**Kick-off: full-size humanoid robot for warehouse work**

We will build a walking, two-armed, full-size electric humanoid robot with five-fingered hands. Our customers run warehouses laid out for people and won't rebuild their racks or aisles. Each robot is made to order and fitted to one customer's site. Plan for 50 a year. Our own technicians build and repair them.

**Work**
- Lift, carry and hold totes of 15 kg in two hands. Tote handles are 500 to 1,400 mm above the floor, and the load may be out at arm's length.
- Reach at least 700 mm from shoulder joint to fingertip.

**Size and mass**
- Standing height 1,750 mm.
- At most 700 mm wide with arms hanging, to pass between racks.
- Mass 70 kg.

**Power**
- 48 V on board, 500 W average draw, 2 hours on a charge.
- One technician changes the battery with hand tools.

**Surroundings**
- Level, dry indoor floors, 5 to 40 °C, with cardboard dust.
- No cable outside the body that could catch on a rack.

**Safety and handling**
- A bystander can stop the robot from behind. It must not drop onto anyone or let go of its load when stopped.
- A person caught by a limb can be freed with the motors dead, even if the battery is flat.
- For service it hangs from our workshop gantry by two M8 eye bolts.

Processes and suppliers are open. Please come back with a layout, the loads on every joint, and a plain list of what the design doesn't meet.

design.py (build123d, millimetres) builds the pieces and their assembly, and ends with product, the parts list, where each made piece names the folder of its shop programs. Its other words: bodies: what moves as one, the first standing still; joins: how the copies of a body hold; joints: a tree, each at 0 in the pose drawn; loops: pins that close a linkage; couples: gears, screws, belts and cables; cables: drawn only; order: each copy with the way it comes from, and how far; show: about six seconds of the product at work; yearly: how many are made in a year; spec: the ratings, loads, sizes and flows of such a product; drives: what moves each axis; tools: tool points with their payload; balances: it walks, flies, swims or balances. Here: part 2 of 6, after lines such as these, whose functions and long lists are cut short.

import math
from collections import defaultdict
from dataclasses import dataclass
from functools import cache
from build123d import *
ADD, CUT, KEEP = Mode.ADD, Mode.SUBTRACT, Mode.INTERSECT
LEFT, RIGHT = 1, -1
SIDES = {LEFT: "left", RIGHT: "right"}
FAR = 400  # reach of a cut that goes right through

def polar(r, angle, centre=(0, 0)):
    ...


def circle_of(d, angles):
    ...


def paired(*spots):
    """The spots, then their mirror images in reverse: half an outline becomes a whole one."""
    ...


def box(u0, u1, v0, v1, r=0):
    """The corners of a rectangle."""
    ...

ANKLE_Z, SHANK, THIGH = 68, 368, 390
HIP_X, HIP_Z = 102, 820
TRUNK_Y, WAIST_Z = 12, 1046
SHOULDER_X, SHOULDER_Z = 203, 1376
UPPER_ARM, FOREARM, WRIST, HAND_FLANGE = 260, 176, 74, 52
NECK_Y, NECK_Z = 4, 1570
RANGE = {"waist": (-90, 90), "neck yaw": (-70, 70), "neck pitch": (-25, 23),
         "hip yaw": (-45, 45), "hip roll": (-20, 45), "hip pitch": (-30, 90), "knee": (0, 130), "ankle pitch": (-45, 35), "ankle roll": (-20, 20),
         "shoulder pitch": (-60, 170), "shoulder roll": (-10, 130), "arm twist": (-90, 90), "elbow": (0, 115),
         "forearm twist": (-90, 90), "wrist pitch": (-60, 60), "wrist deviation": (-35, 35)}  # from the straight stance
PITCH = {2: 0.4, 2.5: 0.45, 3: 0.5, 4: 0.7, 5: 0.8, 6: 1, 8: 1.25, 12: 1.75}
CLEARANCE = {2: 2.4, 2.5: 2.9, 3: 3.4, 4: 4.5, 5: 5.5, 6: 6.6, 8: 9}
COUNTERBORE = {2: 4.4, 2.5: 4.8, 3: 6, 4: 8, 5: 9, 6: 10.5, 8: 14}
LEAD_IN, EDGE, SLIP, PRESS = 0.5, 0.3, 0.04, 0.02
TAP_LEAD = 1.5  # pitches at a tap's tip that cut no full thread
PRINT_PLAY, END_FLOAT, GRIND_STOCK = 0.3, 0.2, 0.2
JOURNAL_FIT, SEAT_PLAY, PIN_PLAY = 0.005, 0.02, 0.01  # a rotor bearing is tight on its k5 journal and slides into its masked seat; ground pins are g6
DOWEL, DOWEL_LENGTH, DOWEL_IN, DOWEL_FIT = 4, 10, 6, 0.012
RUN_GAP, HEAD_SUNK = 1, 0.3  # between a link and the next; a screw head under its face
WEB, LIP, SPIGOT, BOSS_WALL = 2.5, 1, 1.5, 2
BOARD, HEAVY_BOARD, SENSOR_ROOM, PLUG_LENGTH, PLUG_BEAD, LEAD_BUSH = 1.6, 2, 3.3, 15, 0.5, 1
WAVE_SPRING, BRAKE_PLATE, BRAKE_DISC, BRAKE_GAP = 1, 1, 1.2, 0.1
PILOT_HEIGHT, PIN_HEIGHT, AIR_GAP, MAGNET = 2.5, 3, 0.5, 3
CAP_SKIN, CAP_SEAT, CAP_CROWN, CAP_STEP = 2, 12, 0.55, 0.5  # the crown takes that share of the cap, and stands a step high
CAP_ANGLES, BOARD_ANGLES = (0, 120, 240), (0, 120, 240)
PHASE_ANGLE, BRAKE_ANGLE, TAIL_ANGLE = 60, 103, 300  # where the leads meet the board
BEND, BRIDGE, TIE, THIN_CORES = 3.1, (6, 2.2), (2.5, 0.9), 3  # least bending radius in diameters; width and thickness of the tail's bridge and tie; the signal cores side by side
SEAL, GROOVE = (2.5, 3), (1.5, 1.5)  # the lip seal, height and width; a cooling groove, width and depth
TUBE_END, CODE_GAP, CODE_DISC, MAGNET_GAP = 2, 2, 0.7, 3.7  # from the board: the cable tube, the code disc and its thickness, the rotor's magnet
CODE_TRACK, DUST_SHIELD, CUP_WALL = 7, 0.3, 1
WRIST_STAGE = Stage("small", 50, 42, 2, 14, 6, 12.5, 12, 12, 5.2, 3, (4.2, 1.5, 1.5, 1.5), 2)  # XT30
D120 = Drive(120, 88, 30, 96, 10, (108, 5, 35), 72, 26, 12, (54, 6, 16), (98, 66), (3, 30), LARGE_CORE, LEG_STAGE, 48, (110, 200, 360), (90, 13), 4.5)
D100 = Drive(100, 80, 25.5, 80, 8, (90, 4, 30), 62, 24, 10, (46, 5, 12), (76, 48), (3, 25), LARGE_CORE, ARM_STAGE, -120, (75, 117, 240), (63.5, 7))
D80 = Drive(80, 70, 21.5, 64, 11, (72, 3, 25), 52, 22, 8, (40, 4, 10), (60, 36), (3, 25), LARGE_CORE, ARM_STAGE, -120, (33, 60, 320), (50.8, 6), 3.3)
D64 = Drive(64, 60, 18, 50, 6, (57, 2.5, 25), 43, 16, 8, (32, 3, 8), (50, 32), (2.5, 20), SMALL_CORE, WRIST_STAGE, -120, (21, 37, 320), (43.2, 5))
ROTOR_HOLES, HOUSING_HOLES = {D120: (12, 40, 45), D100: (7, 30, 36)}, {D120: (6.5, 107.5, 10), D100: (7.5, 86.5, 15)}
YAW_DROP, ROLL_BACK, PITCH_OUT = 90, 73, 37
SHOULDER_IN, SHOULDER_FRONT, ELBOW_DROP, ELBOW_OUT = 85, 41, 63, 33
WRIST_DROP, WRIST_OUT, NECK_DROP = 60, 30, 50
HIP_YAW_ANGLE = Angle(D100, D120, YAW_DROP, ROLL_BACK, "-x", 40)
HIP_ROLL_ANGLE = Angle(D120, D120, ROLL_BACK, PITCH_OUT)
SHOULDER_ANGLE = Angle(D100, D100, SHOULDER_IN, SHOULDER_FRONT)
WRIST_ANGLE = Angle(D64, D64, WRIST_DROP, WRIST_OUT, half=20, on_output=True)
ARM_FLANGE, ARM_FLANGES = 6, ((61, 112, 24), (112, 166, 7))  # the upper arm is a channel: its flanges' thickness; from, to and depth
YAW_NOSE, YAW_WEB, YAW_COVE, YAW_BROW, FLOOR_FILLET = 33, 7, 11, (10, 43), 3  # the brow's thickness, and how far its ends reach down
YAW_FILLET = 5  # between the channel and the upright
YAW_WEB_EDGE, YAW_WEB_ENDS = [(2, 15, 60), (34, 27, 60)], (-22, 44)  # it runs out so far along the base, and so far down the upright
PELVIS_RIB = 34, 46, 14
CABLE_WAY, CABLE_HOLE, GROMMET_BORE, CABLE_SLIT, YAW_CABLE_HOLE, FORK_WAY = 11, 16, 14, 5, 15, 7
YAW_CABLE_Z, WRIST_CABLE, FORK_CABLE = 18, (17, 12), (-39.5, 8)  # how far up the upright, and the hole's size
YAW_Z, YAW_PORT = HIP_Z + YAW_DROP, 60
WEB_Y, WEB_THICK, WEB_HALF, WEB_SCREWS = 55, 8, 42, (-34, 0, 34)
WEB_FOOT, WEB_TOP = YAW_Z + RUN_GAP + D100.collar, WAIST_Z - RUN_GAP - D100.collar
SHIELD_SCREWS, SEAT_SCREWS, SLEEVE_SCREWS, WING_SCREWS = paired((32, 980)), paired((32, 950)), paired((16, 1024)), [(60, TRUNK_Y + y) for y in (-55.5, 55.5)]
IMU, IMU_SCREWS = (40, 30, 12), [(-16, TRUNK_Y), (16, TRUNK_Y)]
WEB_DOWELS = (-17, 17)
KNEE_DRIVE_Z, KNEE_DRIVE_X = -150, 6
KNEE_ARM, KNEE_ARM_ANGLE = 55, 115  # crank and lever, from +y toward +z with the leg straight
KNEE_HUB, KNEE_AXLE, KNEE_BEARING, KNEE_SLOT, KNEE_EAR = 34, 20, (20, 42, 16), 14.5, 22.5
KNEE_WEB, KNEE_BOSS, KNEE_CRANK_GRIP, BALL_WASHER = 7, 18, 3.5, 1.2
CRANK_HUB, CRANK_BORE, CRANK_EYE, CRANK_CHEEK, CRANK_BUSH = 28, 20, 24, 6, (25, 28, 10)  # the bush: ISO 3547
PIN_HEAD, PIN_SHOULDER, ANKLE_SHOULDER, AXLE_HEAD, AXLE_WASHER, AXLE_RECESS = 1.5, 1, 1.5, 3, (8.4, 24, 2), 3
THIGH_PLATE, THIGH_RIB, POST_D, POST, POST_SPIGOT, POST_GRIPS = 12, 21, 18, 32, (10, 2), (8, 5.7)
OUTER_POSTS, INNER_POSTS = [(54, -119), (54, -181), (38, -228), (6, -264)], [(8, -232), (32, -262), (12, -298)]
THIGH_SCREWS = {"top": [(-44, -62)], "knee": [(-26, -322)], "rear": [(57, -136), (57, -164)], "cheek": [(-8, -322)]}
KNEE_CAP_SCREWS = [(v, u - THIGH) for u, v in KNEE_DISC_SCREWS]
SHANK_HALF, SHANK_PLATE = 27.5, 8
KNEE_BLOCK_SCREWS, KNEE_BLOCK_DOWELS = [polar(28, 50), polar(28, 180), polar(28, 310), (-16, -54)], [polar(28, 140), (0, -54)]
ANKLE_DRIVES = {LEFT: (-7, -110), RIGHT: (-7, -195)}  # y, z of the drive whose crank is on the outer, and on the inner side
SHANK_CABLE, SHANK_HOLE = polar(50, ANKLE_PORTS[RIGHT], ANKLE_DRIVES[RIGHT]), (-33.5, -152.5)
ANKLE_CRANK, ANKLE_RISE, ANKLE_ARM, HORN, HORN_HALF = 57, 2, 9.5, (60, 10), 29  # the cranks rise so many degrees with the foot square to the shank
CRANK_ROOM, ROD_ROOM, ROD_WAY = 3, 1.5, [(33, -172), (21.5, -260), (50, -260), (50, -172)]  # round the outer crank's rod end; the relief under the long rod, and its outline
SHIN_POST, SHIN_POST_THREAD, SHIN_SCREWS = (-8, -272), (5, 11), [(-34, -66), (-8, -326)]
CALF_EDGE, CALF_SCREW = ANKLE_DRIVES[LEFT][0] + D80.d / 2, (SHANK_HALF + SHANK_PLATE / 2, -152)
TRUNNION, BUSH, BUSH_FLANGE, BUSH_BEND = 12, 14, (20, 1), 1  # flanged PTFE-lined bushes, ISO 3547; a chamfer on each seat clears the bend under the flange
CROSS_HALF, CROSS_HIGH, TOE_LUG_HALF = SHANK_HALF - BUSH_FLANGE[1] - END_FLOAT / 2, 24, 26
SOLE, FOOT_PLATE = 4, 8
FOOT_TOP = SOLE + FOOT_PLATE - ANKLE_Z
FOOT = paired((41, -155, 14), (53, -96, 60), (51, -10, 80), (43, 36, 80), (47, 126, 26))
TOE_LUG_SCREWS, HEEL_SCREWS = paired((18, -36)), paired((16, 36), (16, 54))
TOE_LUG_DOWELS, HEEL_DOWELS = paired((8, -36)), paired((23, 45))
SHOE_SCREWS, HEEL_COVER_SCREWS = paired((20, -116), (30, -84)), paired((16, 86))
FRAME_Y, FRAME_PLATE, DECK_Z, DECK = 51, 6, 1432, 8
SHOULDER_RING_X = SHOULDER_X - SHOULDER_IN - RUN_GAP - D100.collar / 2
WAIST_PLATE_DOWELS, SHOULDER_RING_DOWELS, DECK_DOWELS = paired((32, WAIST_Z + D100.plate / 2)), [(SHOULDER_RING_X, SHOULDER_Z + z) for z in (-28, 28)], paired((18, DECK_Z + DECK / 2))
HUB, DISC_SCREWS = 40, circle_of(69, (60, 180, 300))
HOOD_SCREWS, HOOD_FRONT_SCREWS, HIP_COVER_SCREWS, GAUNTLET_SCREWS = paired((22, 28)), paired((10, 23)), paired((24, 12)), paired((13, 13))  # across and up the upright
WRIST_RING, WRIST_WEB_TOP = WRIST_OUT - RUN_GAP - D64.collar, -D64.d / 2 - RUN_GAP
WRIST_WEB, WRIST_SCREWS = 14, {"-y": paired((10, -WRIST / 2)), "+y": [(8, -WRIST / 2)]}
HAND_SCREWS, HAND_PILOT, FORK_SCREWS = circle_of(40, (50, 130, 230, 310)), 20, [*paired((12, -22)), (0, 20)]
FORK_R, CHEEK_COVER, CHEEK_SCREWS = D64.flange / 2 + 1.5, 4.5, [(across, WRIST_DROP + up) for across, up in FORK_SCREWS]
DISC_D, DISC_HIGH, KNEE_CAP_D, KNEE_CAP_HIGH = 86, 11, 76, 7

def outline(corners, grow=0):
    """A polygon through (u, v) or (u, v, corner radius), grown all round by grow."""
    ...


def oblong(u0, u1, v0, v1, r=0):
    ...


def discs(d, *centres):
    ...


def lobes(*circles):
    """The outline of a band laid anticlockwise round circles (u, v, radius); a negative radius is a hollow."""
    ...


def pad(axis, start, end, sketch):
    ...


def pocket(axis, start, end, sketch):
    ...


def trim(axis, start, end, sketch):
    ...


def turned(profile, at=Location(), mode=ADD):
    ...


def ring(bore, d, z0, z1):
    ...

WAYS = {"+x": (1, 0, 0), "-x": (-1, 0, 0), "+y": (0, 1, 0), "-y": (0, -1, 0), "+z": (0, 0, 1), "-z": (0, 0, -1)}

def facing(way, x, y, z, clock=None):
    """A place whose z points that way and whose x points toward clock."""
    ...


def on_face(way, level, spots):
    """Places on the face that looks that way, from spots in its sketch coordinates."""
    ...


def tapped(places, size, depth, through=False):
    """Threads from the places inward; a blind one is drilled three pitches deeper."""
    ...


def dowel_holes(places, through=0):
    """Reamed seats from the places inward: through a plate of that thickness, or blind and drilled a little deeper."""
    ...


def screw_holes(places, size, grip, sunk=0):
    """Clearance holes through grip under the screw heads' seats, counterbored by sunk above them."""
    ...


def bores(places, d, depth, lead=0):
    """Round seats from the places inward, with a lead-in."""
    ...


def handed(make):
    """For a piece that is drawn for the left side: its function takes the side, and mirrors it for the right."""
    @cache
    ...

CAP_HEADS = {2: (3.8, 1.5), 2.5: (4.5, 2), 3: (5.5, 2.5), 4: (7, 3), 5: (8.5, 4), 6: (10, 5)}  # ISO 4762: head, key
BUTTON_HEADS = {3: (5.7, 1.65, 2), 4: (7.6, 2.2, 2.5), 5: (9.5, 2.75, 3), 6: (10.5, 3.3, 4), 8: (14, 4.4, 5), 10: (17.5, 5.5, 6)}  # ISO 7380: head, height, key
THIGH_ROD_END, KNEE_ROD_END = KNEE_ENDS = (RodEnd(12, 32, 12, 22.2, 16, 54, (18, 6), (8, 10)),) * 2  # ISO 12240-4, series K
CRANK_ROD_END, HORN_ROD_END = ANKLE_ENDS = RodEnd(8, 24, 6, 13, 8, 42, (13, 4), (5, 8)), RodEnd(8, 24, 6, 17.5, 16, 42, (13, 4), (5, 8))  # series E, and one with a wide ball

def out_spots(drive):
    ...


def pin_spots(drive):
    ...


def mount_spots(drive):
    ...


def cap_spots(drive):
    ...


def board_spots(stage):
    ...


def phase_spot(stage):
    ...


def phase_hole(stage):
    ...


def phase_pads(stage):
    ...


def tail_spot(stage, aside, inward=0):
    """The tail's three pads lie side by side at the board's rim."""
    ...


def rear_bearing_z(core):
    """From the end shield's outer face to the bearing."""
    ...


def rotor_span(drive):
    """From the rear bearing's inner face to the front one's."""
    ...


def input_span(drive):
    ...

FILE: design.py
def make_drive_housing(drive):
    """The stator's seat, with the front bearing in a boss, and a spigot that pilots the reducer."""
    core, r, boss, bore = drive.core, drive.d / 2, drive.core.seat / 2 + BOSS_WALL, drive.stator[0] / 2
    front, land, back, seat, spigot, c = -drive.gear, drive.land_z, drive.back_z, (core.seat + SEAT_PLAY) / 2, drive.spigot / 2, LEAD_IN
    with BuildPart() as part:
        turned([(core.seat / 2 - 1.5, drive.boss_z), (boss - c, drive.boss_z), (boss, drive.boss_z - c), (boss, front), (spigot - EDGE, front), (spigot, front - EDGE), (spigot, land), (r, land),
                (r, back), (bore + c, back), (bore, back + c), (bore, front - WEB), (seat + c, front - WEB), (seat, front - WEB + c),
                (seat, drive.boss_z - LIP), (core.seat / 2 - 1.5, drive.boss_z - LIP)])
        for z in housing_grooves(drive):
            turned(ring(drive.d - 2 * GROOVE[1], drive.d, z, z + GROOVE[0]), mode=CUT)
        if drive in HOUSING_HOLES:  # between the screws
            d, circle, pitch = HOUSING_HOLES[drive]
            pocket("z", back, land - WEB, discs(d, *circle_of(circle, [angle for angle in range(0, 360, pitch) if angle % 60 != 30 and angle not in CAP_ANGLES])))
        tapped(on_face("+z", land, mount_spots(drive)), drive.mount[1], drive.mount[2] - drive.mount_z + land + 1.5)
        tapped(on_face("-z", back, cap_spots(drive)), drive.cap_screw[0], CAP_SEAT + drive.cap_screw[1] - drive.length - back + 1)
    return part.part


def housing_grooves(drive):
    """The cooling grooves round the motor."""
    count = {D120: 7, D100: 5}.get(drive, 0)
    return [drive.land_z - 2 * GROOVE[0] * (k + 1) for k in range(count)]


def make_end_shield(drive):
    """Closes the motor, and carries the rear bearing, the brake and the board."""
    core, r, boss, spigot = drive.core, drive.d / 2, drive.core.seat / 2 + BOSS_WALL, (drive.stator[0] - SLIP) / 2
    top, seat, c = rotor_span(drive)[0], (core.seat + SEAT_PLAY) / 2, LEAD_IN
    with BuildPart() as part:
        turned([(core.seat / 2 - 1.5, drive.shield_z), (r, drive.shield_z), (r, drive.back_z), (spigot, drive.back_z), (spigot, drive.back_z + SPIGOT - c),
                (spigot - c, drive.back_z + SPIGOT), (boss, drive.back_z + SPIGOT), (boss, top), (seat + c, top), (seat, top - c),
                (seat, top - core.width - WAVE_SPRING), (core.seat / 2 - 1.5, top - core.width - WAVE_SPRING)])
        screw_holes(on_face("-z", drive.shield_z, cap_spots(drive)), drive.cap_screw[0], WEB)
        tapped(on_face("-z", drive.shield_z, board_spots(drive.stage)), drive.stage.screw, WEB + SPIGOT, through=True)
        bores(on_face("-z", drive.shield_z, [phase_spot(drive.stage)]), drive.stage.lead + 2 * LEAD_BUSH, WEB + SPIGOT)  # for the bush round the motor's leads
    return part.part


def plug_bead(drive):
    return discs(drive.stage.port + 2 * PLUG_BEAD, (-drive.cap_room - 2.5, 0))


def make_drive_cap(drive, pierced=False):
    """The domed cover over brake and board; the bus is plugged in through its port, and other limbs' cables pass straight through a pierced one."""
    r, room, end, crown = drive.d / 2, drive.cap_room, -drive.length, CAP_CROWN * drive.d / 2
    rim, low = 5 if drive in (D120, D64) else 1.5, end + drive.fall  # the knee's cap lies in the corner of the thigh's shell; the forearm's passes the bracket when the elbow folds
    brim = [drive.nose / 2 - 1] * (drive is D80)  # an ankle drive's dome reaches into the idle seat of the other shank plate
    ceiling = end + CAP_SKIN + drive.fall * (1 if brim else (room - crown) / (r - crown))
    with BuildPart() as part:
        turned([(0, end), (crown, end), (crown + CAP_STEP, end + CAP_STEP), *((edge, low) for edge in brim), (r, low, rim), (r, drive.shield_z),
                (room + LEAD_IN, drive.shield_z), (room, drive.shield_z - LEAD_IN), *((edge, ceiling) for edge in (room, *brim)), (crown, end + CAP_SKIN), (0, end + CAP_SKIN)])
        screw_holes(on_face("-z", end + CAP_SEAT, cap_spots(drive)), drive.cap_screw[0], drive.shield_z - end, CAP_SEAT)
        pocket("z", drive.port_z, drive.shield_z, oblong(-r - 1, 0, -drive.stage.port / 2, drive.stage.port / 2) + plug_bead(drive))
        if pierced:
            pocket("z", end, 0, discs(CABLE_HOLE))
    return part.part


def rotor_seats(drive):
    """Diameter and ends of the shaft's rear and front journal."""
    (rear, front), d = rotor_span(drive), drive.core.shaft + JOURNAL_FIT
    return (d, drive.board_z + SENSOR_ROOM + 2, rear), (d, front, input_span(drive)[1])


def make_rotor_shaft(drive, stock=0):
    """Hollow; the bearings are pressed against its shoulders, the reducer's input and the brake's hub against them, and the magnets are bonded."""
    core, ((d, tail, rear), (_, front, tip)), c = drive.core, rotor_seats(drive), EDGE
    journal, shoulder, hub, bore = (d + stock) / 2, core.shaft / 2 + 1, magnet_ring(drive)[0] / 2 - SLIP, core.shaft_bore / 2
    with BuildPart() as part:
        turned([(bore, tail), (journal - c, tail), (journal, tail + c), (journal, rear), (shoulder, rear), (shoulder, rear + 1), (hub, rear + 1),
                (hub, front - 1 - c), (hub - c, front - 1), (shoulder, front - 1), (shoulder, front), (journal, front), (journal, tip - c), (journal - c, tip), (bore, tip)])
        if drive in ROTOR_HOLES:
            hole, circle, pitch = ROTOR_HOLES[drive]
            pocket("z", rear, front, discs(hole, *circle_of(circle, range(0, 360, pitch))))
    return part.part


def magnet_ring(drive):
    """Bore, outside and length of the motor's rotor."""
    rear, front = rotor_span(drive)
    return drive.stator[1] - 2 * (AIR_GAP + MAGNET), drive.stator[1] - 2 * AIR_GAP, front - rear - 2


def make_stator(drive):
    """The lamination stack with its potted end windings."""
    d, bore = drive.stator
    z0, z1 = drive.back_z + SPIGOT + AIR_GAP, -drive.gear - WEB
    with BuildPart() as part:
        turned(ring(bore, d - 2 * SLIP, z0 + 1.5, z1 - 1.5))
        turned(ring(bore + 2, d - 3, z0, z1))
    return part.part


def make_fixed_gear(drive):
    """Ring gear or circular spline, drawn to its pitch circle. It is as wide as the drive, so the mounting screws clamp it through holes of its own."""
    r, bore, seat, face = drive.d / 2, drive.teeth[0] / 2 + SLIP, (drive.spigot - PRESS) / 2, AIR_GAP - drive.gear
    with BuildPart() as part:
        turned([(bore, drive.spline_z), (r, drive.spline_z), (r, drive.land_z), (seat + EDGE, drive.land_z), (seat, drive.land_z + EDGE), (seat, face), (bore, face)])
        screw_holes(on_face("+z", drive.spline_z, mount_spots(drive)), drive.mount[1], drive.gear)
    return part.part


def make_reducer_ring(drive):
    """The reducer's case, in one with the crossed-roller bearing's outer ring and, in the planetary, with the ring gear."""
    nose, bore, shoulder = (drive.nose - SLIP) / 2, drive.flange / 2 + SLIP, -RUN_GAP - drive.collar
    with BuildPart() as part:
        turned([(bore + SEAL[0], -RUN_GAP), (nose - LEAD_IN, -RUN_GAP), (nose, -RUN_GAP - LEAD_IN), (nose, shoulder), (drive.d / 2, shoulder), (drive.d / 2, drive.spline_z),
                (bore, drive.spline_z), (bore, -RUN_GAP - SEAL[1]), (bore + SEAL[0], -RUN_GAP - SEAL[1])])
        pocket("z", drive.spline_z, AIR_GAP - drive.out_depth, discs(drive.teeth[0] + 2 * AIR_GAP))
        screw_holes(on_face("+z", shoulder, mount_spots(drive)), drive.mount[1], drive.gear)
        if drive is D120:
            add(make_fixed_gear(drive))
    return part.part


def make_reducer_output(drive):
    """Carrier or flexspline, in one with the bearing's inner ring, the pilot, two drive pins and the shaft seal's collar. The cable tube stops on the step in its bore."""
    r, pilot, bore, floor = drive.flange / 2, (drive.pilot - SLIP) / 2, drive.core.tube / 2 - PRESS, drive.floor_z
    mouth, cup, (seal, width) = drive.core.tube_bore / 2, drive.teeth[0] / 2, drive.core.seal
    with BuildPart() as part:
        turned([(bore, 0), (mouth, 0), (mouth, PILOT_HEIGHT, 2), (pilot - LEAD_IN, PILOT_HEIGHT), (pilot, PILOT_HEIGHT - LEAD_IN), (pilot, 0), (r, 0), (r, -drive.out_depth),
                (cup, -drive.out_depth), (cup, AIR_GAP - drive.gear), (cup - CUP_WALL, AIR_GAP - drive.gear), (cup - CUP_WALL, floor), (bore, floor)])
        turned(ring(seal, seal + 2 * BOSS_WALL, floor - width, floor))
        pad("z", 0, PIN_HEIGHT, discs(drive.pin - SLIP, *pin_spots(drive)))
        tapped(on_face("+z", 0, out_spots(drive)), drive.out[1], drive.out_depth, through=True)
    return part.part


def make_shaft_seal(drive):
    """Sits in the output and runs on the rotor's ground tip: it keeps the gear's grease from the gap round the cable tube."""
    d, width = drive.core.seal
    with BuildPart() as part:
        turned(ring(drive.core.shaft, d + 2 * SLIP, drive.floor_z - width, drive.floor_z))
    return part.part


def make_lip_seal(drive):
    with BuildPart() as part:
        turned(ring(drive.flange, drive.flange + 2 * (SEAL[0] + SLIP), 0, SEAL[1]))
    return part.part


def make_reducer_input(drive):
    """Wave generator, or sun and planets, dished over the housing's boss; its collar bears on the front bearing's inner ring."""
    core, (foot, tip) = drive.core, input_span(drive)
    with BuildPart() as part:
        turned(ring(core.shaft - PRESS, drive.teeth[0] - 2 * (CUP_WALL + END_FLOAT), AIR_GAP - drive.gear, drive.spline_z))
        pocket("z", -drive.gear, foot, discs(core.seat + 2 * (BOSS_WALL + AIR_GAP)))
        turned(ring(core.shaft - PRESS, core.shaft + 5, foot, tip - core.seal[1]))
        turned(ring(core.shaft - PRESS, core.shaft + 1.8, drive.boss_z - LIP, foot))
    return part.part


def make_cable_tube(drive):
    """Turns with the output: it shields the cables from the rotor and brings the joint's angle back to the board."""
    with BuildPart() as part:
        turned(ring(drive.core.tube_bore, drive.core.tube, drive.board_z + TUBE_END, 0))
        chamfer(part.edges().filter_by(GeomType.CIRCLE).group_by(SortBy.RADIUS)[-1], EDGE)
    return part.part


def make_code_disc(core):
    """The joint's reflective scale. It holds no magnet, so the rotor's sensor sees one field only; its hub stops on the tube's end and rounds the mouth for the cable. z = 0 is the board."""
    mouth, seat, hub, rim = core.tube_bore / 2, core.tube / 2 + SLIP / 2, core.tube / 2 + 1, core.tube / 2 + CODE_TRACK
    with BuildPart() as part:
        turned([(mouth, TUBE_END), (mouth, AIR_GAP, 1.4), (hub, AIR_GAP), (hub, CODE_GAP), (rim, CODE_GAP), (rim, CODE_GAP + CODE_DISC),
                (hub, CODE_GAP + CODE_DISC), (hub, TUBE_END + 2.5), (seat, TUBE_END + 2.5), (seat, TUBE_END)])
    return part.part


def make_encoder_cover(core):
    """Shuts the brake's bore, and forms a labyrinth with the code disc's hub and blank back. It isn't magnetic, so the rotor's sensor reads through it."""
    with BuildPart() as part:
        turned(ring(core.tube + 2.6, core.shaft + 20, 0, DUST_SHIELD))
    return part.part


def make_brake_body(stage, core):
    """Coil, springs, armature and steel counter plate, with three sleeves on which the board stands; its face is z = 0."""
    notch = stage.lead / 2 + LEAD_BUSH + 0.2
    with BuildPart() as part:
        turned(ring(core.shaft + 14, stage.d - 1, -stage.brake, 0))
        turned(ring(0, brake_disc_d(stage) + 1, -BRAKE_PLATE - BRAKE_DISC - 2 * BRAKE_GAP, -BRAKE_PLATE), mode=CUT)
        pad("z", -stage.brake - SENSOR_ROOM, -stage.brake, discs(2 * stage.screw, *board_spots(stage)))
        screw_holes(on_face("+z", 0, board_spots(stage)), stage.screw, stage.brake + SENSOR_ROOM)
        pocket("z", -stage.brake, 0, lobes((*phase_spot(stage), notch), (*polar(stage.d, PHASE_ANGLE), notch)))
    return part.part


def brake_disc_d(stage):
    return stage.circle - stage.lead - 2 * LEAD_BUSH - 2


def brake_spline(core, play=0):
    return outline(circle_of(core.shaft + 8, range(0, 360, 60)), play)


def make_brake_hub(stage, core):
    """Pressed on the shaft against the rear bearing. Its hexagon drives the disc, and its tail carries the rotor's encoder magnet."""
    tail = MAGNET_GAP - SENSOR_ROOM - stage.brake
    with BuildPart() as part:
        pad("z", tail, -AIR_GAP, discs(core.shaft + 3))
        pad("z", tail + core.magnet, -AIR_GAP, brake_spline(core))
        pad("z", -AIR_GAP, rear_bearing_z(core), discs(core.shaft + 1.8))
        Hole((core.shaft - PRESS) / 2)
    return part.part


def encoder_ring(core):
    """Bore, outside and length of the rotor's encoder magnet. It has eight poles on its face, whose flux closes past the chip and not through the brake's steel."""
    return core.shaft + 3 + 2 * SLIP, core.shaft + 12, core.magnet


def make_brake_disc(stage, core):
    """Lined on both faces; it slides on the hub, so the armature clamps it against the counter plate."""
    top = -BRAKE_PLATE - BRAKE_GAP
    with BuildPart() as part:
        pad("z", top - BRAKE_DISC, top, discs(brake_disc_d(stage)))
        pocket("z", top - BRAKE_DISC, top, brake_spline(core, SLIP / 2))
    return part.part


def make_bus_plug(drive):
    """The keyed power and signal plugs in one soft boot, whose bead snaps into the cap's port and takes the cable's pull."""
    half = drive.stage.port / 2
    with BuildPart() as part:
        pad("z", drive.port_z, drive.board_z + 2, oblong(-FAR, 0, -half, half) + plug_bead(drive))
        trim("z", -FAR, 0, oblong(drive.plug_x, -drive.stage.d / 2 - EDGE, -FAR, FAR))
    return part.part


def make_driver_board(stage):
    with BuildPart() as part:
        turned(ring(stage.hole, stage.d, 0, BOARD))
        bores(on_face("+z", BOARD, board_spots(stage)), stage.screw + 0.2, BOARD)
        for aside, hole in enumerate(stage.tail[1:], -1):
            x, y = tail_spot(stage, aside)
            bores([facing("+z", x, -y, BOARD)], hole, BOARD)
        if stage is not WRIST_STAGE:
            bores(on_face("+z", BOARD, [(x, -y) for x, y in phase_pads(stage)]), phase_hole(stage), BOARD)
    return part.part


def tail_bed(stage):
    """Where the tail lies on its bridge: how far from the axis, how high over the board, and half its width."""
    return stage.circle / 4, (BEND - 0.5) * stage.core, stage.core + THIN_CORES / 2


def make_tail_bridge(stage):
    """Stands round the heads of two of the board's screws, which take its pull; the tail is tied down on it. z = 0 is the board, and x points to the tail's pads."""
    (x, bed, half), (width, thick), head = tail_bed(stage), BRIDGE, CAP_HEADS[stage.screw][0] + PRINT_PLAY
    feet = circle_of(stage.circle, (-60, 60))
    with BuildPart() as part:
        pad("z", bed - thick, bed, lobes(*((*foot, width / 2) for foot in feet)))
        pad("z", 0, bed, discs(head + 2, *feet))
        pocket("z", 0, bed, discs(head, *feet))
        for side in SIDES:
            pocket("z", 0, bed, outline(box(x - TIE[0] / 2, x + TIE[0] / 2, side * half, side * (half + TIE[1])), PRINT_PLAY))
    return part.part


def make_tail_tie(stage):
    (x, bed, half), (width, band) = tail_bed(stage), TIE
    loop = box(-half, half, bed - BRIDGE[1], bed + stage.core, PRINT_PLAY)
    with BuildPart() as part:
        pad("x", x - width / 2, x + width / 2, outline(loop, band))
        pad("x", x - width / 2 - band, x + width / 2 + band, oblong(half, half + 4, bed, bed + 2.8))
        pocket("x", 0, FAR, outline(loop))
    return part.part


# ---------------------------------------------------------------- frame pieces


def nose_seat(drive, at):
    """The bore and bolt circle that carry a drive whose output is at that place."""
    bores([at * facing("-z", 0, 0, -RUN_GAP - drive.collar)], drive.nose, drive.collar, EDGE)
    screw_holes([at * p for p in on_face("+z", drive.mount_z, mount_spots(drive))], drive.mount[1], drive.collar + RUN_GAP + drive.mount_z, -RUN_GAP - drive.mount_z)


def flange_seat(drive, at):
    """The pilot bore, pin holes and bolt circle by which a link sits on a drive's output."""
    bores([at * facing("-z", 0, 0, 0)], drive.pilot, drive.plate, EDGE)
    bores([at * p for p in on_face("-z", 0, pin_spots(drive))], drive.pin, drive.plate)
    screw_holes([at * p for p in on_face("+z", drive.out_grip, out_spots(drive))], drive.out[1], drive.out_grip, drive.plate - drive.out_grip)


def child_place(angle):
    """Where the bracket holds the next drive; that drive's cable port looks toward the bracket's base."""
    return facing(angle.looks, angle.offset, 0, angle.drop, "+z" if angle.drop > 0 else "-z")


def make_angle_bracket(angle):
    """Hip roll, shoulder, elbow, wrist and neck brackets."""
    parent, child, half = angle.parent, angle.child, angle.half or angle.parent.flange / 2
    inner, thick, radius = angle.inner, angle.thick, FORK_R if angle.on_output else child.d / 2
    with BuildPart() as part:
        pad("z", 0, parent.plate, outline([(-half, -half, half), (inner + thick, -half), (inner + thick, half), (-half, half, half)]))
        pad("x", inner, inner + thick, flared(half, angle.drop, radius))
        flange_seat(parent, Location())
        (flange_seat if angle.on_output else nose_seat)(child, child_place(angle))
        if angle is HIP_ROLL_ANGLE:  # cable groove under the pitch drum
            pocket("z", PIN_HEIGHT + 1, parent.plate, oblong(-half - 1, 0, -CABLE_WAY / 2, CABLE_WAY / 2))
        if angle is WRIST_ANGLE:
            fork_way(child_place(angle), WRIST_CABLE[0] - angle.drop, WRIST_CABLE[1])
        if cover_screws := {SHOULDER_ANGLE: HOOD_SCREWS + HOOD_FRONT_SCREWS, WRIST_ANGLE: CHEEK_SCREWS + GAUNTLET_SCREWS}.get(angle):
            tapped(on_face("+x", inner + thick, cover_screws), 3, thick, through=True)
    return part.part


def make_hip_yaw_bracket(blended=True):
    """The one load path from pelvis to leg. The cover's threads lie in the brow's outer corner, which carries no load."""
    angle, top, (brow, reach), (start, end) = HIP_YAW_ANGLE, D100.plate, YAW_BROW, YAW_WEB_ENDS
    half, inner, back = angle.half, angle.inner, angle.inner + angle.thick
    arch, slope = D120.d / 2 + FLOOR_FILLET + EDGE, math.radians(30)
    apex = angle.drop - arch / math.cos(slope)
    shoulder = (reach - apex) / math.tan(slope)
    with BuildPart() as part:
        pad("y", -half, half, outline([(-YAW_NOSE, 0), (-YAW_NOSE, top), (start, top, 60), *YAW_WEB_EDGE, (inner, end, YAW_COVE), (inner, end + YAW_COVE), (back, end + YAW_COVE), (back, 0)]))
        with BuildPart(mode=CUT) as channel:
            pad("x", -FAR, inner, oblong(YAW_WEB - half, half - YAW_WEB, top, FAR, YAW_COVE))
            if blended:
                fillet(channel.edges().group_by(Axis.X)[-1], YAW_FILLET)
        trim("z", 0, FAR, outline([(-YAW_NOSE, -half, half), (inner, -half), (inner, half), (-YAW_NOSE, half, half)]))
        pad("x", inner, back + brow, flared(half, angle.drop, D120.d / 2))
        with BuildPart(mode=CUT) as seat:
            pad("x", back, FAR, outline([(0, apex, arch), *paired((shoulder, reach, 10), (FAR, 0), (FAR, FAR))]))
            if blended:
                fillet(seat.edges().group_by(Axis.X)[0], FLOOR_FILLET)
        flange_seat(D100, Location())
        pocket("z", top, top + YAW_COVE, discs(COUNTERBORE[D100.out[1]], *out_spots(D100)))
        nose_seat(D120, child_place(angle))
        pocket(child_place(angle), -RUN_GAP, YAW_FILLET, discs(COUNTERBORE[D120.mount[1]], *mount_spots(D120)) + discs(D120.nose))
        pocket("z", PIN_HEIGHT + 2, top, oblong(0, 20, -CABLE_WAY / 2, CABLE_WAY / 2, 4.5))
        pocket("x", inner - YAW_COVE, FAR, discs(YAW_CABLE_HOLE, (0, YAW_CABLE_Z)))
        tapped(on_face("+x", back + brow, HIP_COVER_SCREWS), 3, 7)
    return part.part


def fork_way(at, along, d):
    """The cable's groove over a wrist output, and the hole by which it comes back inside."""
    pocket(at, PIN_HEIGHT + 2, D64.plate, lobes((along, 0, FORK_WAY / 2), (0, 0, FORK_WAY / 2)) + discs(d + 1, (along, 0)))
    pocket(at, 0, D64.plate, discs(d, (along, 0)))


def flared(half, drop, radius, other=None):
    """A foot on v = 0, of that half width or another toward -u, that runs tangent into a circle about (0, drop)."""
    up, feet, joins = math.copysign(1, drop), [(half, 0), (-(other or half), 0)], []
    for foot, _ in feet:
        u, v = polar(radius, math.degrees(math.atan2(-abs(drop), abs(foot)) + math.acos(radius / math.hypot(foot, drop))), (0, abs(drop)))
        joins.append((math.copysign(u, foot), up * v))
    return [Face(Wire([Edge.make_line(*feet[::-1]), Edge.make_line(feet[0], joins[0]), Edge.make_three_point_arc(joins[0], (0, drop + up * radius), joins[1]), Edge.make_line(joins[1], feet[1])]))]


def necked(half, drop, radius, blend=7):
    """A straight neck of that half width from v = 0 down to a circle about (0, drop), blended into it."""
    lean = math.degrees(math.acos((half + blend) / (radius + blend)))
    centre = polar(radius + blend, lean, (0, drop))
    a, b, c, d, e, f, g, h = paired((half, 0), (half, centre[1]), polar(blend, 180 + lean / 2, centre), polar(radius, lean, (0, drop)))
    arcs = [Edge.make_three_point_arc(*points) for points in ((b, c, d), (d, (0, drop - radius), e), (e, f, g))]
    return [Face(Wire([Edge.make_line(a, b), *arcs, Edge.make_line(g, h), Edge.make_line(h, a)]))]


def make_arm_frame(angle, waist, cover_screws, flanges=()):
    """Upper arm and forearm: a web on one output with the next drive's ring at its end; flanges make the long one a channel."""
    parent, child, end, port = angle.parent, angle.child, angle.offset - RUN_GAP, angle.offset + angle.child.cable_z
    with BuildPart() as part:
        pad(facing("+z", 0, 0, 0), 0, parent.plate, outline(paired((waist, -end), (waist, -46, 14), (HUB, -18, HUB - 2), (HUB, HUB, HUB))))
        pad("x", angle.inner, end, necked(waist, angle.drop, child.d / 2))
        for start, stop, deep in flanges:
            pad("z", -deep, 0, oblong(start, stop, waist - ARM_FLANGE, waist) + oblong(start, stop, -waist, ARM_FLANGE - waist))
        flange_seat(parent, Location())
        nose_seat(child, child_place(angle))
        pocket("z", PIN_HEIGHT + 1, parent.plate, oblong(0, port, -CABLE_WAY / 2, CABLE_WAY / 2))
        pocket("z", 0, parent.plate, oblong(port - 16, port + 12, -7, 7, 6.5))
        tapped(on_face("+z", parent.plate, cover_screws), 3, parent.plate, through=True)
    return part.part


WRIST_PITCH_PLACE, WRIST_TILT_PLACE = facing("+x", WRIST_OUT, 0, 0), facing("-y", 0, -WRIST_OUT, -WRIST, "-z")

@handed
def make_wrist_frame():
    """Two rings at right angles, joined by a web between the two drives."""
    face, r, web = WRIST_OUT - RUN_GAP, D64.d / 2, WRIST / 2 + WRIST_WEB_TOP
    side = [(face, WRIST_RING), (WRIST_RING, WRIST_RING), (WRIST_RING, WRIST_WEB, WRIST_RING - WRIST_WEB), (2, WRIST_WEB)]
    with BuildPart() as part:
        pad("z", -WRIST / 2 - web, -WRIST / 2 + web, outline([(face, -face), *side, *((-y, -x, *rest) for x, y, *rest in reversed(side))]))
        for at in (facing("+x", 0, 0, -WRIST / 2 + web, "-y"), facing("-y", 0, 0, -WRIST / 2 - web, "+x")):
            pad(at, WRIST_RING, face, necked(WRIST_RING, web - WRIST / 2, r))
            pad(at, WRIST_RING, face, flared(face, web - WRIST / 2, r, 8))
        nose_seat(D64, WRIST_PITCH_PLACE)
        nose_seat(D64, WRIST_TILT_PLACE)
        tapped(on_face("-y", -face, WRIST_SCREWS["-y"]) + on_face("+y", WRIST_WEB, WRIST_SCREWS["+y"]), 3, 7)
    return part.part


CUFF_SCREW, WRIST_SOCKET_PLACE = facing("+y", 0, 25, 4 - HAND_FLANGE), facing("-y", 0, -WRIST_OUT - PIN_HEIGHT - 2, FORK_CABLE[0])


def make_hand_fork():
    half, face = 25, -WRIST_OUT - D64.plate
    with BuildPart() as part:
        pad("z", -HAND_FLANGE, 8 - HAND_FLANGE, outline(paired((WRIST_ANGLE.half, face), (WRIST_ANGLE.half, half, 10))))
        pad(facing("-y", 0, 0, -HAND_FLANGE, "+x"), WRIST_OUT, -face, flared(WRIST_ANGLE.half, HAND_FLANGE, FORK_R))
        flange_seat(D64, facing("-y", 0, -WRIST_OUT, 0))
        screw_holes(on_face("+z", 3.5 - HAND_FLANGE, HAND_SCREWS), 4, 3.5, 4.5)
        bores([facing("-z", 0, 0, -HAND_FLANGE)], HAND_PILOT, 8, EDGE)
        fork_way(facing("-y", 0, -WRIST_OUT, 0), *FORK_CABLE)
        tapped(on_face("-y", face, FORK_SCREWS), 3, D64.plate, through=True)
        tapped([CUFF_SCREW], 3, 8)
    return part.part


def yaw_place(side):
    """The port looks inward and forward, past the waist's drive."""
    return facing("-z", side * HIP_X, TRUNK_Y, YAW_Z, "+x" if side == LEFT else "-x") * Rot(0, 0, -side * YAW_PORT)


WAIST_PLACE = facing("+z", 0, TRUNK_Y, WAIST_Z, "+y")
WEB_SPOTS, WEB_DOWEL_SPOTS = ([(x, TRUNK_Y + y) for y in (-WEB_Y, WEB_Y) for x in row] for row in (WEB_SCREWS, WEB_DOWELS))


def make_pelvis_plate():
    corners = [(*WING_SCREWS[0], 5), (HIP_X, TRUNK_Y, D100.d / 2), (*WING_SCREWS[1], 5)]
    with BuildPart() as part:
        pad("z", YAW_Z + RUN_GAP, WEB_FOOT, lobes(*paired(*corners)))
        near, far, high = PELVIS_RIB
        for way in SIDES:  # ribs carry the legs' moment from ring to ring
            ends = [(HIP_X - math.sqrt((D100.d / 2 + 2) ** 2 - y ** 2), TRUNK_Y + way * y, 2) for y in (near, far)]
            pad("z", WEB_FOOT, WEB_FOOT + high, outline(paired(*ends)))
        for side in SIDES:
            nose_seat(D100, yaw_place(side))
        dowel_holes(on_face("+z", WEB_FOOT, WEB_DOWEL_SPOTS), D100.collar)
        screw_holes(on_face("-z", WEB_FOOT - 3.5, WEB_SPOTS), 4, 3.5, 4.5)
        tapped(on_face("+z", WEB_FOOT, IMU_SCREWS + paired(*WING_SCREWS)), 3, D100.collar, through=True)
    return part.part


def make_pelvis_web():
    with BuildPart() as part:
        pad("y", -WEB_THICK / 2, WEB_THICK / 2, oblong(-WEB_HALF, WEB_HALF, WEB_FOOT, WEB_TOP))
        pocket("y", -WEB_THICK, WEB_THICK, oblong(-22, 22, WEB_FOOT + 20, WEB_TOP - 20, 10))
        spots = [(x, 0) for x in WEB_SCREWS]
        tapped(on_face("-z", WEB_FOOT, spots) + on_face("+z", WEB_TOP, spots), 4, 10)
        spots = [(x, 0) for x in WEB_DOWELS]
        dowel_holes(on_face("-z", WEB_FOOT, spots) + on_face("+z", WEB_TOP, spots))
        screw_holes(on_face("+y", WEB_THICK / 2, SHIELD_SCREWS), 3, WEB_THICK)
        tapped(on_face("+y", WEB_THICK / 2, SEAT_SCREWS + SLEEVE_SCREWS), 3, WEB_THICK, through=True)
    return part.part


def make_waist_ring():
    edge = WEB_Y + WEB_THICK / 2 + 1.5
    with BuildPart() as part:
        pad("z", WEB_TOP, WAIST_Z - RUN_GAP, outline(paired((WEB_HALF, TRUNK_Y - edge, 3), (54, TRUNK_Y, 60), (WEB_HALF, TRUNK_Y + edge, 3))))
        nose_seat(D100, WAIST_PLACE)
        dowel_holes(on_face("-z", WEB_TOP, WEB_DOWEL_SPOTS), D100.collar)
        screw_holes(on_face("+z", WEB_TOP + 3.5, WEB_SPOTS), 4, 3.5, 4.5)
    return part.part


HIP_PLACE, KNEE_DRIVE_PLACE = facing("+x", PITCH_OUT, 0, 0), facing("+x", KNEE_DRIVE_X, 0, KNEE_DRIVE_Z, "-z")
THIGH_FACE, RIB_FACE = PITCH_OUT + THIGH_PLATE, PITCH_OUT + THIGH_RIB
CRANK_BUSH_X = RIB_FACE + AIR_GAP - CRANK_BUSH[2]
FOLDED_CRANK = (Pos(0, 0, -THIGH) * Rot(RANGE["knee"][1], 0, 0) * Pos(0, *ANKLE_DRIVES[LEFT])).position  # the outer ankle crank's axis with the knee fully bent


def post_seats(places):
    bores(places, *POST_SPIGOT, EDGE)


@handed
def make_thigh_frame():
    """From the hip's output to the outer end of the knee axle; between its two hubs it is a deep ribbed girder."""
    half = CABLE_WAY / 2
    with BuildPart() as part:
        pad("x", PITCH_OUT, RIB_FACE, lobes((0, 0, HUB), (-50, -128, 32), (-40, -200, 38), (0, -THIGH, KNEE_HUB), (120, -310, -90), (*OUTER_POSTS[1], 13), (*OUTER_POSTS[0], 13), (66, -72, -30)))
        pocket("x", THIGH_FACE, RIB_FACE, lobes((0, 0, DISC_D / 2 + 1), (0, 40, DISC_D - 14)) + oblong(-FAR, FAR, -2 * THIGH, -312))
        pocket("x", PITCH_OUT + 4, RIB_FACE, oblong(-half, half, -60, 0, 4.5))
        pocket("x", PITCH_OUT, CRANK_BUSH_X, outline([(-40, -90, 9), (-6, -90, 9), (34, -100, 9), (42, -186, 9), (20, -212, 9), (-40, -212, 9)]))  # the crank's cheek swings here
        pocket("x", PITCH_OUT, RIB_FACE, oblong(-16, 20, -76, -52, 9) + oblong(-half, 10, -250, -222, 6.5)
               + outline([(-5, -82, 12), (-44, -83, 30), (-72, -124, 40), (-71, -192, 40), (-36, -290, 7), (-14, -290, 7), (-12, -222, 20), (-4, -200, 20), (-28, -150, 20), (-5, -108, 20)]))
        pocket("x", PITCH_OUT, RIB_FACE, discs(2 * (ANKLE_CRANK + CRANK_ROOM) + CRANK_ROD_END.head, (FOLDED_CRANK.Y, FOLDED_CRANK.Z)))  # the outer ankle crank swings here in kneeling
        bores([facing("+x", RIB_FACE, 0, KNEE_DRIVE_Z)], CRANK_BUSH[1], THIGH_RIB, EDGE)
        flange_seat(D120, HIP_PLACE)
        bores([facing("+x", THIGH_FACE, 0, -THIGH)], KNEE_AXLE, THIGH_PLATE, EDGE)
        screw_holes(on_face("+x", PITCH_OUT + POST_GRIPS[0], OUTER_POSTS), 6, POST_GRIPS[0], THIGH_RIB)
        post_seats(on_face("-x", PITCH_OUT, OUTER_POSTS))
        tapped(on_face("+x", RIB_FACE, THIGH_SCREWS["top"] + THIGH_SCREWS["rear"]) + on_face("+x", THIGH_FACE, THIGH_SCREWS["knee"] + KNEE_CAP_SCREWS + [(v, -u) for u, v in DISC_SCREWS]), 3, 8)
    return part.part


@handed
def make_knee_drive_mount():
    face = D120.collar / 2
    with BuildPart() as part:
        pad("x", -face, face, lobes((0, KNEE_DRIVE_Z, D120.d / 2), (-50, -262, -44), (*INNER_POSTS[2], 12), (*INNER_POSTS[1], 12), (*OUTER_POSTS[1], 12), (*OUTER_POSTS[0], 12)))
        nose_seat(D120, KNEE_DRIVE_PLACE)
        tapped(on_face("+x", face, OUTER_POSTS + INNER_POSTS), 6, D120.collar, through=True)
        post_seats(on_face("+x", face, OUTER_POSTS) + on_face("-x", -face, INNER_POSTS))
    return part.part


@handed
def make_knee_cheek():
    """Carries the inner end of the knee axle."""
    with BuildPart() as part:
        pad("x", -THIGH_FACE, -PITCH_OUT, lobes((*INNER_POSTS[0], 13), (0, -THIGH, KNEE_HUB), (90, -318, -60), (*INNER_POSTS[1], 12)))
        bores([facing("+x", -PITCH_OUT, 0, -THIGH)], KNEE_AXLE, THIGH_PLATE, LEAD_IN)
        bores([facing("-x", -THIGH_FACE, 0, -THIGH)], AXLE_WASHER[1] + 1, AXLE_RECESS)
        screw_holes(on_face("-x", -PITCH_OUT - POST_GRIPS[1], INNER_POSTS), 6, POST_GRIPS[1], THIGH_PLATE)
        post_seats(on_face("+x", -PITCH_OUT, INNER_POSTS))
        tapped(on_face("-x", -THIGH_FACE, THIGH_SCREWS["cheek"] + KNEE_CAP_SCREWS), 3, 8)
    return part.part


def make_spacer(bore, d, length):
    """Turned spacers."""
    with BuildPart() as part:
        turned(ring(bore, d, 0, length))
        chamfer(part.edges().filter_by(GeomType.CIRCLE).group_by(SortBy.RADIUS)[-1], LEAD_IN)
    return part.part


def make_thigh_post():
    """A spigot at each end locates it in the plates and takes the knee rod's reaction."""
    r, spigot, high, bore = POST_D / 2, (POST_SPIGOT[0] - SLIP) / 2, POST_SPIGOT[1] - END_FLOAT, CLEARANCE[6] / 2
    end = [(bore, -high), (spigot - EDGE, -high), (spigot, EDGE - high), (spigot, 0), (r - LEAD_IN, 0), (r, LEAD_IN)]
    with BuildPart() as part:
        turned([*end, *((radius, POST - z) for radius, z in reversed(end))])
    return part.part


@dataclass(frozen=True)
class Pin:
    """A fitted pin of tempered steel. Its ground journal runs from z = 0, or from the end of its press seat, to its tapped end."""
    d: float
    stack: float  # what its screw clamps
    screw: tuple
    head: tuple = ()  # diameter, height; without one, both ends take a screw
    seat: float = 0  # length of an overhung pin's press seat, between head and journal
    play: float = PIN_PLAY

    @property
    def thread(self):
        size, length = self.screw
        return size, round(length + TAP_LEAD * PITCH[size], 1)

    @property
    def journals(self):
        """Diameter, from, to."""
        return [(self.d - self.play, self.seat, self.stack - END_FLOAT), *([(self.d + PRESS, 0, self.seat)] if self.seat else [])]


# At 200 N m near the ends of the knee's range its rod carries 8.7 kN. The crank pin is held at both ends and has no step: pin and crank bear 265 MPa at most, where the steel lasts at 450.
# The thigh frame's bush takes up to 5.1 kN (20 MPa), which leaves the reducer's bearing 5 kN and 130 N m of tilt. The inner knee bearing takes 7.8 kN with the thrust, of the 9.6 that it bears.
CHEEK_Z = KNEE_BOSS + THIGH_ROD_END.ball_width + 2 * PIN_SHOULDER  # from the knee drive's output to the crank's outer cheek
KNEE_CRANK_PIN = Pin(THIGH_ROD_END.size, CHEEK_Z + CRANK_CHEEK - PIN_HEAD, THIGH_ROD_END.screw, (16, PIN_HEAD - END_FLOAT), play=-DOWEL_FIT)
LEVER_PIN = Pin(KNEE_ROD_END.size, 2 * KNEE_EAR, KNEE_ROD_END.screw, (16, AXLE_HEAD))
ANKLE_CRANK_PIN = Pin(CRANK_ROD_END.size, D80.plate - PIN_HEAD + CRANK_ROD_END.ball_width, CRANK_ROD_END.screw, (11, PIN_HEAD - END_FLOAT), D80.plate - PIN_HEAD)
HORN_AXLE = Pin(HORN_ROD_END.size, 2 * (HORN_HALF + HORN_ROD_END.ball_width), HORN_ROD_END.screw)
KNEE_PIVOT = Pin(KNEE_AXLE, 2 * THIGH_FACE - AXLE_RECESS, (8, 16), (26, AXLE_HEAD))


def make_pin(pin, stock=0):
    (d, _, length), *seat = pin.journals
    r, c = (d + stock) / 2, EDGE + stock / 2
    profile = [(0, length), (r - c, length), (r, length - c)]
    for d, _, end in seat:
        profile += [(r, end), ((d + stock) / 2, end)]
    if pin.head:
        profile += [(profile[-1][0], 0), (pin.head[0] / 2, 0), (pin.head[0] / 2, -pin.head[1]), (0, -pin.head[1])]
    else:
        profile += [(r, c), (r - c, 0), (0, 0)]
    with BuildPart() as part:
        turned(profile)
        tapped([facing("+z", 0, 0, length)] + [facing("-z", 0, 0, 0)] * (not pin.head), *pin.thread)
    return part.part


def crank_eye(pin, arm):
    """The pin goes in from the drive's side, up to its head."""
    bores([facing("-z", arm, 0, 0)], pin.head[0] + 1, PIN_HEAD)
    bores([facing("-z", arm, 0, PIN_HEAD)], pin.d, pin.stack, EDGE)


def make_knee_crank(stock=0, blended=True):
    """A short crankshaft: its hollow hub runs on through the cheek into a bush of the thigh frame. Its web is thin, with sunk button screws, so that the rod passes close over it."""
    journal, end = (CRANK_BUSH[0] - SLIP + stock) / 2, CRANK_BUSH_X + CRANK_BUSH[2] - KNEE_DRIVE_X

    def foot(d):
        return [(d / 2, KNEE_WEB, FLOOR_FILLET * blended), (d / 2 + FLOOR_FILLET + 1, KNEE_WEB), (d / 2 + FLOOR_FILLET + 1, 0), (0, 0)]

    with BuildPart() as part:
        pad("z", 0, KNEE_WEB, lobes((0, 0, KNEE_HUB), (KNEE_ARM, 0, CRANK_EYE / 2 + FLOOR_FILLET + 2)))
        turned([(0, end), (journal, end), (journal, CHEEK_Z), (CRANK_HUB / 2, CHEEK_Z), *foot(CRANK_HUB)])
        turned([(0, KNEE_BOSS), (CRANK_EYE / 2, KNEE_BOSS), *foot(CRANK_EYE)], Pos(KNEE_ARM, 0))
        pad("z", KNEE_BOSS, KNEE_BOSS + PIN_SHOULDER, discs(BALL_SPACER[1], (KNEE_ARM, 0)))
        pocket("z", 0, end, discs(CRANK_BORE))
        bores([facing("-z", 0, 0, 0)], D120.pilot, PIN_HEIGHT, EDGE)
        bores(on_face("-z", 0, pin_spots(D120)), D120.pin, KNEE_WEB)
        screw_holes(on_face("+z", KNEE_WEB, out_spots(D120)), D120.out[1], KNEE_WEB)
        bores(on_face("+z", KNEE_WEB, out_spots(D120)), BUTTON_HEADS[6][0] + 0.5, KNEE_WEB - KNEE_CRANK_GRIP)
        crank_eye(KNEE_CRANK_PIN, KNEE_ARM)
    return part.part


def make_crank_cheek():
    """Ties the crank pin's outer end to the hub, so that the pin is held at both sides of the ball."""
    with BuildPart() as part:
        pad("z", 0, CRANK_CHEEK, lobes((0, 0, CRANK_BUSH[0] / 2 + 5), (KNEE_ARM, 0, CRANK_EYE / 2)))
        pad("z", -PIN_SHOULDER, 0, discs(BALL_SPACER[1], (KNEE_ARM, 0)))
        bores([facing("-z", 0, 0, 0)], CRANK_BUSH[0], CRANK_CHEEK, LEAD_IN)
        bores([facing("-z", KNEE_ARM, 0, -PIN_SHOULDER)], KNEE_CRANK_PIN.d, CRANK_CHEEK + PIN_SHOULDER, EDGE)
    return part.part


def make_ankle_crank():
    """Its arm is slim, so that the rod's lock nut passes beside it with the toes pointed. The pin's screw clamps the eye between the pin's head and the ball."""
    hub, top = D80.out[0] / 2 + D80.out[1] + 1.5, D80.plate - ANKLE_SHOULDER
    with BuildPart() as part:
        pad(facing("+z", ANKLE_CRANK, 0, 0, "-y"), 0, top, necked(ANKLE_ARM, -ANKLE_CRANK, hub, 4.5) + discs(2 * ANKLE_ARM))
        pad("z", top, D80.plate, discs(2 * hub) + discs(CRANK_ROD_END.face, (ANKLE_CRANK, 0)))
        flange_seat(D80, Location())
        crank_eye(ANKLE_CRANK_PIN, ANKLE_CRANK)
    return part.part


def rod_length(centres, ends):
    return round(centres - sum(end.length - end.thread for end in ends))


def make_push_rod(centres, ends):
    length = rod_length(centres, ends)
    with BuildPart() as part:
        Cylinder(ends[0].size / 2 + 1.5, length)
        for end, at in zip(ends, (facing("-z", 0, 0, -length / 2), facing("+z", 0, 0, length / 2))):
            tapped([at], end.size, end.thread + 3)
    return part.part


KNEE_PIN = polar(KNEE_ARM, KNEE_ARM_ANGLE)
KNEE_BALL_X = KNEE_DRIVE_X + KNEE_BOSS + PIN_SHOULDER + THIGH_ROD_END.ball_width / 2
LEVER_BALL_X = BALL_WASHER + KNEE_ROD_END.ball_width / 2 - KNEE_SLOT  # the rod runs aslant from the crank's boss to the lever
BALL_SPACER = LEVER_PIN.d + 0.2, LEVER_PIN.d + 4, KNEE_SLOT - LEVER_BALL_X - KNEE_ROD_END.ball_width / 2
KNEE_SEAT = KNEE_SLOT + LIP, KNEE_SLOT + LIP + KNEE_BEARING[2]  # a bearing reaches from the block's shoulder into the shank plate
KNEE_SLEEVE = KNEE_AXLE + 0.2, KNEE_AXLE + 4.5, 2 * KNEE_SEAT[0]
SHANK_FACE = SHANK_HALF + SHANK_PLATE
ANKLE_FACE = SHANK_HALF + D80.collar + RUN_GAP  # the ankle drives' noses stand out of the plates
CRANK_BALL_X, HORN_BALL_X = ANKLE_FACE + D80.plate + CRANK_ROD_END.ball_width / 2, HORN_HALF + HORN_ROD_END.ball_width / 2
KNEE_ROD = math.hypot(THIGH + KNEE_DRIVE_Z, KNEE_BALL_X - LEVER_BALL_X)
ANKLE_RODS = {k: math.dist((CRANK_BALL_X, *polar(ANKLE_CRANK, ANKLE_RISE, (y, z + SHANK))), (HORN_BALL_X, *HORN)) for k, (y, z) in ANKLE_DRIVES.items()}


def make_knee_block():
    """The shank's head: two bearing hubs and the forked lever that the knee rod pulls."""
    with BuildPart() as part:
        pad("x", -SHANK_HALF, SHANK_HALF, lobes((0, 0, KNEE_HUB), (-16, -54, 10), (0, -54, 10)))
        pad("x", -KNEE_EAR, KNEE_EAR, lobes((0, 0, KNEE_HUB), (*KNEE_PIN, 13)))
        pocket("y", -FAR, FAR, oblong(-KNEE_SLOT, KNEE_SLOT, -40, FAR, 6.5))
        for way, x in (("+x", SHANK_HALF), ("-x", -SHANK_HALF)):
            bores([facing(way, x, 0, 0)], KNEE_BEARING[1], SHANK_HALF - KNEE_SEAT[0], EDGE)  # 3004
            tapped(on_face(way, x, KNEE_BLOCK_SCREWS[:3]), 5, SHANK_HALF - KNEE_SLOT, through=True)
            tapped(on_face(way, x, KNEE_BLOCK_SCREWS[3:]), 5, 10.5)
            dowel_holes(on_face(way, x, KNEE_BLOCK_DOWELS))
        pocket("x", -FAR, FAR, discs(KNEE_BEARING[1] - 6))
        bores([facing("+x", KNEE_EAR, *KNEE_PIN)], LEVER_PIN.d, LEVER_PIN.stack, EDGE)
    return part.part


@handed
def make_shank_plate():
    """Has a seat for either ankle drive, so that both legs use the same two plates."""
    upper, lower = ANKLE_DRIVES.values()
    with BuildPart() as part:
        pad("x", SHANK_HALF, SHANK_FACE, lobes((0, 0, KNEE_HUB), (*upper, 40), (*lower, 40), (-220, -350, -200), (0, -SHANK, 20), (36, -326, -30), (*lower, 40), (*upper, 40), (60, -56, -36)))
        for y, z in (upper, lower):
            nose_seat(D80, facing("+x", ANKLE_FACE, y, z, "-y"))
        pocket("x", 0, FAR, discs(KNEE_BEARING[1] - 6) + discs(CABLE_HOLE, SHANK_HOLE))
        pocket("x", 0, FAR, oblong(-FAR, SHANK_HOLE[0], SHANK_HOLE[1] - CABLE_SLIT / 2, SHANK_HOLE[1] + CABLE_SLIT / 2))  # the cores are laid in sideways: their plug is wider than the hole
        pocket("x", SHANK_FACE - ROD_ROOM, SHANK_FACE, outline(ROD_WAY))  # the long rod passes here with the toes pointed
        bores([facing("-x", SHANK_HALF, 0, 0)], KNEE_BEARING[1] + 2 * SLIP, KNEE_SEAT[1] - SHANK_HALF, EDGE)
        screw_holes(on_face("+x", SHANK_HALF + 2.7, KNEE_BLOCK_SCREWS + [SHIN_POST]), 5, 2.7, 5.3)
        dowel_holes(on_face("+x", SHANK_FACE, KNEE_BLOCK_DOWELS), SHANK_PLATE)
        bores([facing("-x", SHANK_HALF, 0, -SHANK)], BUSH, SHANK_PLATE, BUSH_BEND)
        tapped(on_face("+x", SHANK_FACE, SHIN_SCREWS), 3, SHANK_PLATE, through=True)
        tapped(on_face("+y", CALF_EDGE, [CALF_SCREW]), 3, 8)
    return part.part


def make_shin_post():
    with BuildPart() as part:
        Cylinder(POST_D / 2, 2 * SHANK_HALF)
        chamfer(part.edges().filter_by(GeomType.CIRCLE), LEAD_IN)
        tapped([facing("+z", 0, 0, SHANK_HALF), facing("-z", 0, 0, -SHANK_HALF)], *SHIN_POST_THREAD)
    return part.part


CROSS_ENDS = [facing(way, *(CROSS_HALF * v for v in WAYS[way])) for way in ("+x", "-x", "+y", "-y")]
CROSS_CORE = 18  # from the cross's middle to the floors on which the trunnions are screwed tight
TRUNNION_IN = CROSS_HALF - CROSS_CORE


def make_ankle_cross(stock=0):
    """Its four ends run on the bushes' flanges, and are ground to Ra 0.4."""
    arm, end = CROSS_HIGH / 2, CROSS_HALF + stock / 2
    with BuildPart() as part:
        pad("z", -arm, arm, outline(paired((arm, -end), (arm, -arm, 7), (end, -arm), (end, arm), (arm, arm, 7), (arm, end))))
        bores([at * Pos(0, 0, stock / 2) for at in CROSS_ENDS], TRUNNION, end - CROSS_CORE, EDGE + stock / 2)
        tapped([at * Pos(0, 0, -TRUNNION_IN) for at in CROSS_ENDS], 5, 9)
    return part.part


TRUNNION_OUT, TRUNNION_HEAD = SHANK_FACE - CROSS_HALF + 0.5, (30, 4)


def make_trunnion(stock=0):
    """z = 0 lies on the cross's end. Its journal is ground to Ra 0.4, and runs dry in the bush's PTFE lining."""
    r, (d, t), c = (TRUNNION - SLIP + stock) / 2, TRUNNION_HEAD, LEAD_IN + stock / 2
    with BuildPart() as part:
        turned([(0, -TRUNNION_IN), (r - c, -TRUNNION_IN), (r, c - TRUNNION_IN), (r, TRUNNION_OUT), (d / 2, TRUNNION_OUT), (d / 2, TRUNNION_OUT + t - 2), (d / 2 - 2, TRUNNION_OUT + t), (0, TRUNNION_OUT + t)])
        screw_holes([facing("+z", 0, 0, TRUNNION_OUT - 0.5)], 5, FAR, 5)
    return part.part


def make_toe_lug():
    with BuildPart() as part:
        pad(facing("-y", 0, 0, FOOT_TOP, "+x"), SHANK_HALF, SHANK_FACE + 8, flared(TOE_LUG_HALF, -FOOT_TOP, 15))
        pocket("x", -FAR, FAR, oblong(-FAR, -SHANK_FACE, FOOT_TOP + 24, FAR))
        bores([facing("+y", 0, -SHANK_HALF, 0)], BUSH, SHANK_PLATE, BUSH_BEND)
        tapped(on_face("-z", FOOT_TOP, TOE_LUG_SCREWS), 5, 11)
        dowel_holes(on_face("-z", FOOT_TOP, TOE_LUG_DOWELS))
    return part.part


def make_heel_block():
    """The rear lug of the roll axis, and the two horns that carry the ankle rods' axle."""
    y, z = HORN
    with BuildPart() as part:
        pad("x", -HORN_HALF, HORN_HALF, outline([(SHANK_HALF, FOOT_TOP), (62, FOOT_TOP), (62, -5, 10), (y + 9, z - 4, 9), (y + 9, z + 9, 9), (y - 4, z + 9, 20), (SHANK_HALF, 13, 3)]))
        pocket("y", SHANK_FACE, FAR, oblong(10 - HORN_HALF, HORN_HALF - 10, -34, FAR, 9))
        bores([facing("-y", 0, SHANK_HALF, 0)], BUSH, SHANK_PLATE, BUSH_BEND)
        tapped(on_face("-z", FOOT_TOP, HEEL_SCREWS), 5, 11)
        dowel_holes(on_face("-z", FOOT_TOP, HEEL_DOWELS))
        bores([facing("+x", HORN_HALF, y, z)], HORN_AXLE.d, 2 * HORN_HALF, EDGE)
    return part.part


def make_foot_plate():
    with BuildPart() as part:
        pad("z", SOLE - ANKLE_Z, FOOT_TOP, outline(FOOT))
        pocket("z", FOOT_TOP - 4, FOOT_TOP, oblong(-12, 12, -136, -56, 7) + oblong(-34, 34, -20, 20, 7))
        screw_holes(on_face("-z", FOOT_TOP - 2.7, TOE_LUG_SCREWS + HEEL_SCREWS), 5, 2.7, 5.3)
        dowel_holes(on_face("+z", FOOT_TOP, TOE_LUG_DOWELS + HEEL_DOWELS), FOOT_PLATE)
        screw_holes(on_face("-z", FOOT_TOP - 2.7, SHOE_SCREWS + HEEL_COVER_SCREWS), 3, 2.7, 5.3)
    return part.part


def make_sole():
    with BuildPart() as part:
        pad("z", -ANKLE_Z, SOLE - ANKLE_Z, outline(FOOT))
        pocket("z", -ANKLE_Z, 0, discs(COUNTERBORE[5], *TOE_LUG_SCREWS, *HEEL_SCREWS) + discs(COUNTERBORE[3], *SHOE_SCREWS, *HEEL_COVER_SCREWS))
    return part.part


FRONT_FACE, REAR_FACE = TRUNK_Y - FRAME_Y - FRAME_PLATE, TRUNK_Y + FRAME_Y + FRAME_PLATE
SHOULDER_PLACE = facing("+x", SHOULDER_X - SHOULDER_IN, TRUNK_Y, SHOULDER_Z)
SOCKET_SEATS = on_face("+x", SHOULDER_RING_X + D100.collar / 2, [(TRUNK_Y + y, SHOULDER_Z + z) for y, z in ((-46, -46), (46, -46))])
NECK_PLACE = facing("+z", 0, NECK_Y, NECK_Z - NECK_DROP, "-x")
COLUMN_FOOT = DECK_Z + DECK + NECK_DROP - NECK_Z
FRAME_DOWELS = WAIST_PLATE_DOWELS + paired(*SHOULDER_RING_DOWELS) + DECK_DOWELS


def on_column(level, spots):
    """Places on the neck column's flange, so far above the deck."""
    return [NECK_PLACE * at for at in on_face("+z", COLUMN_FOOT + level, spots)]
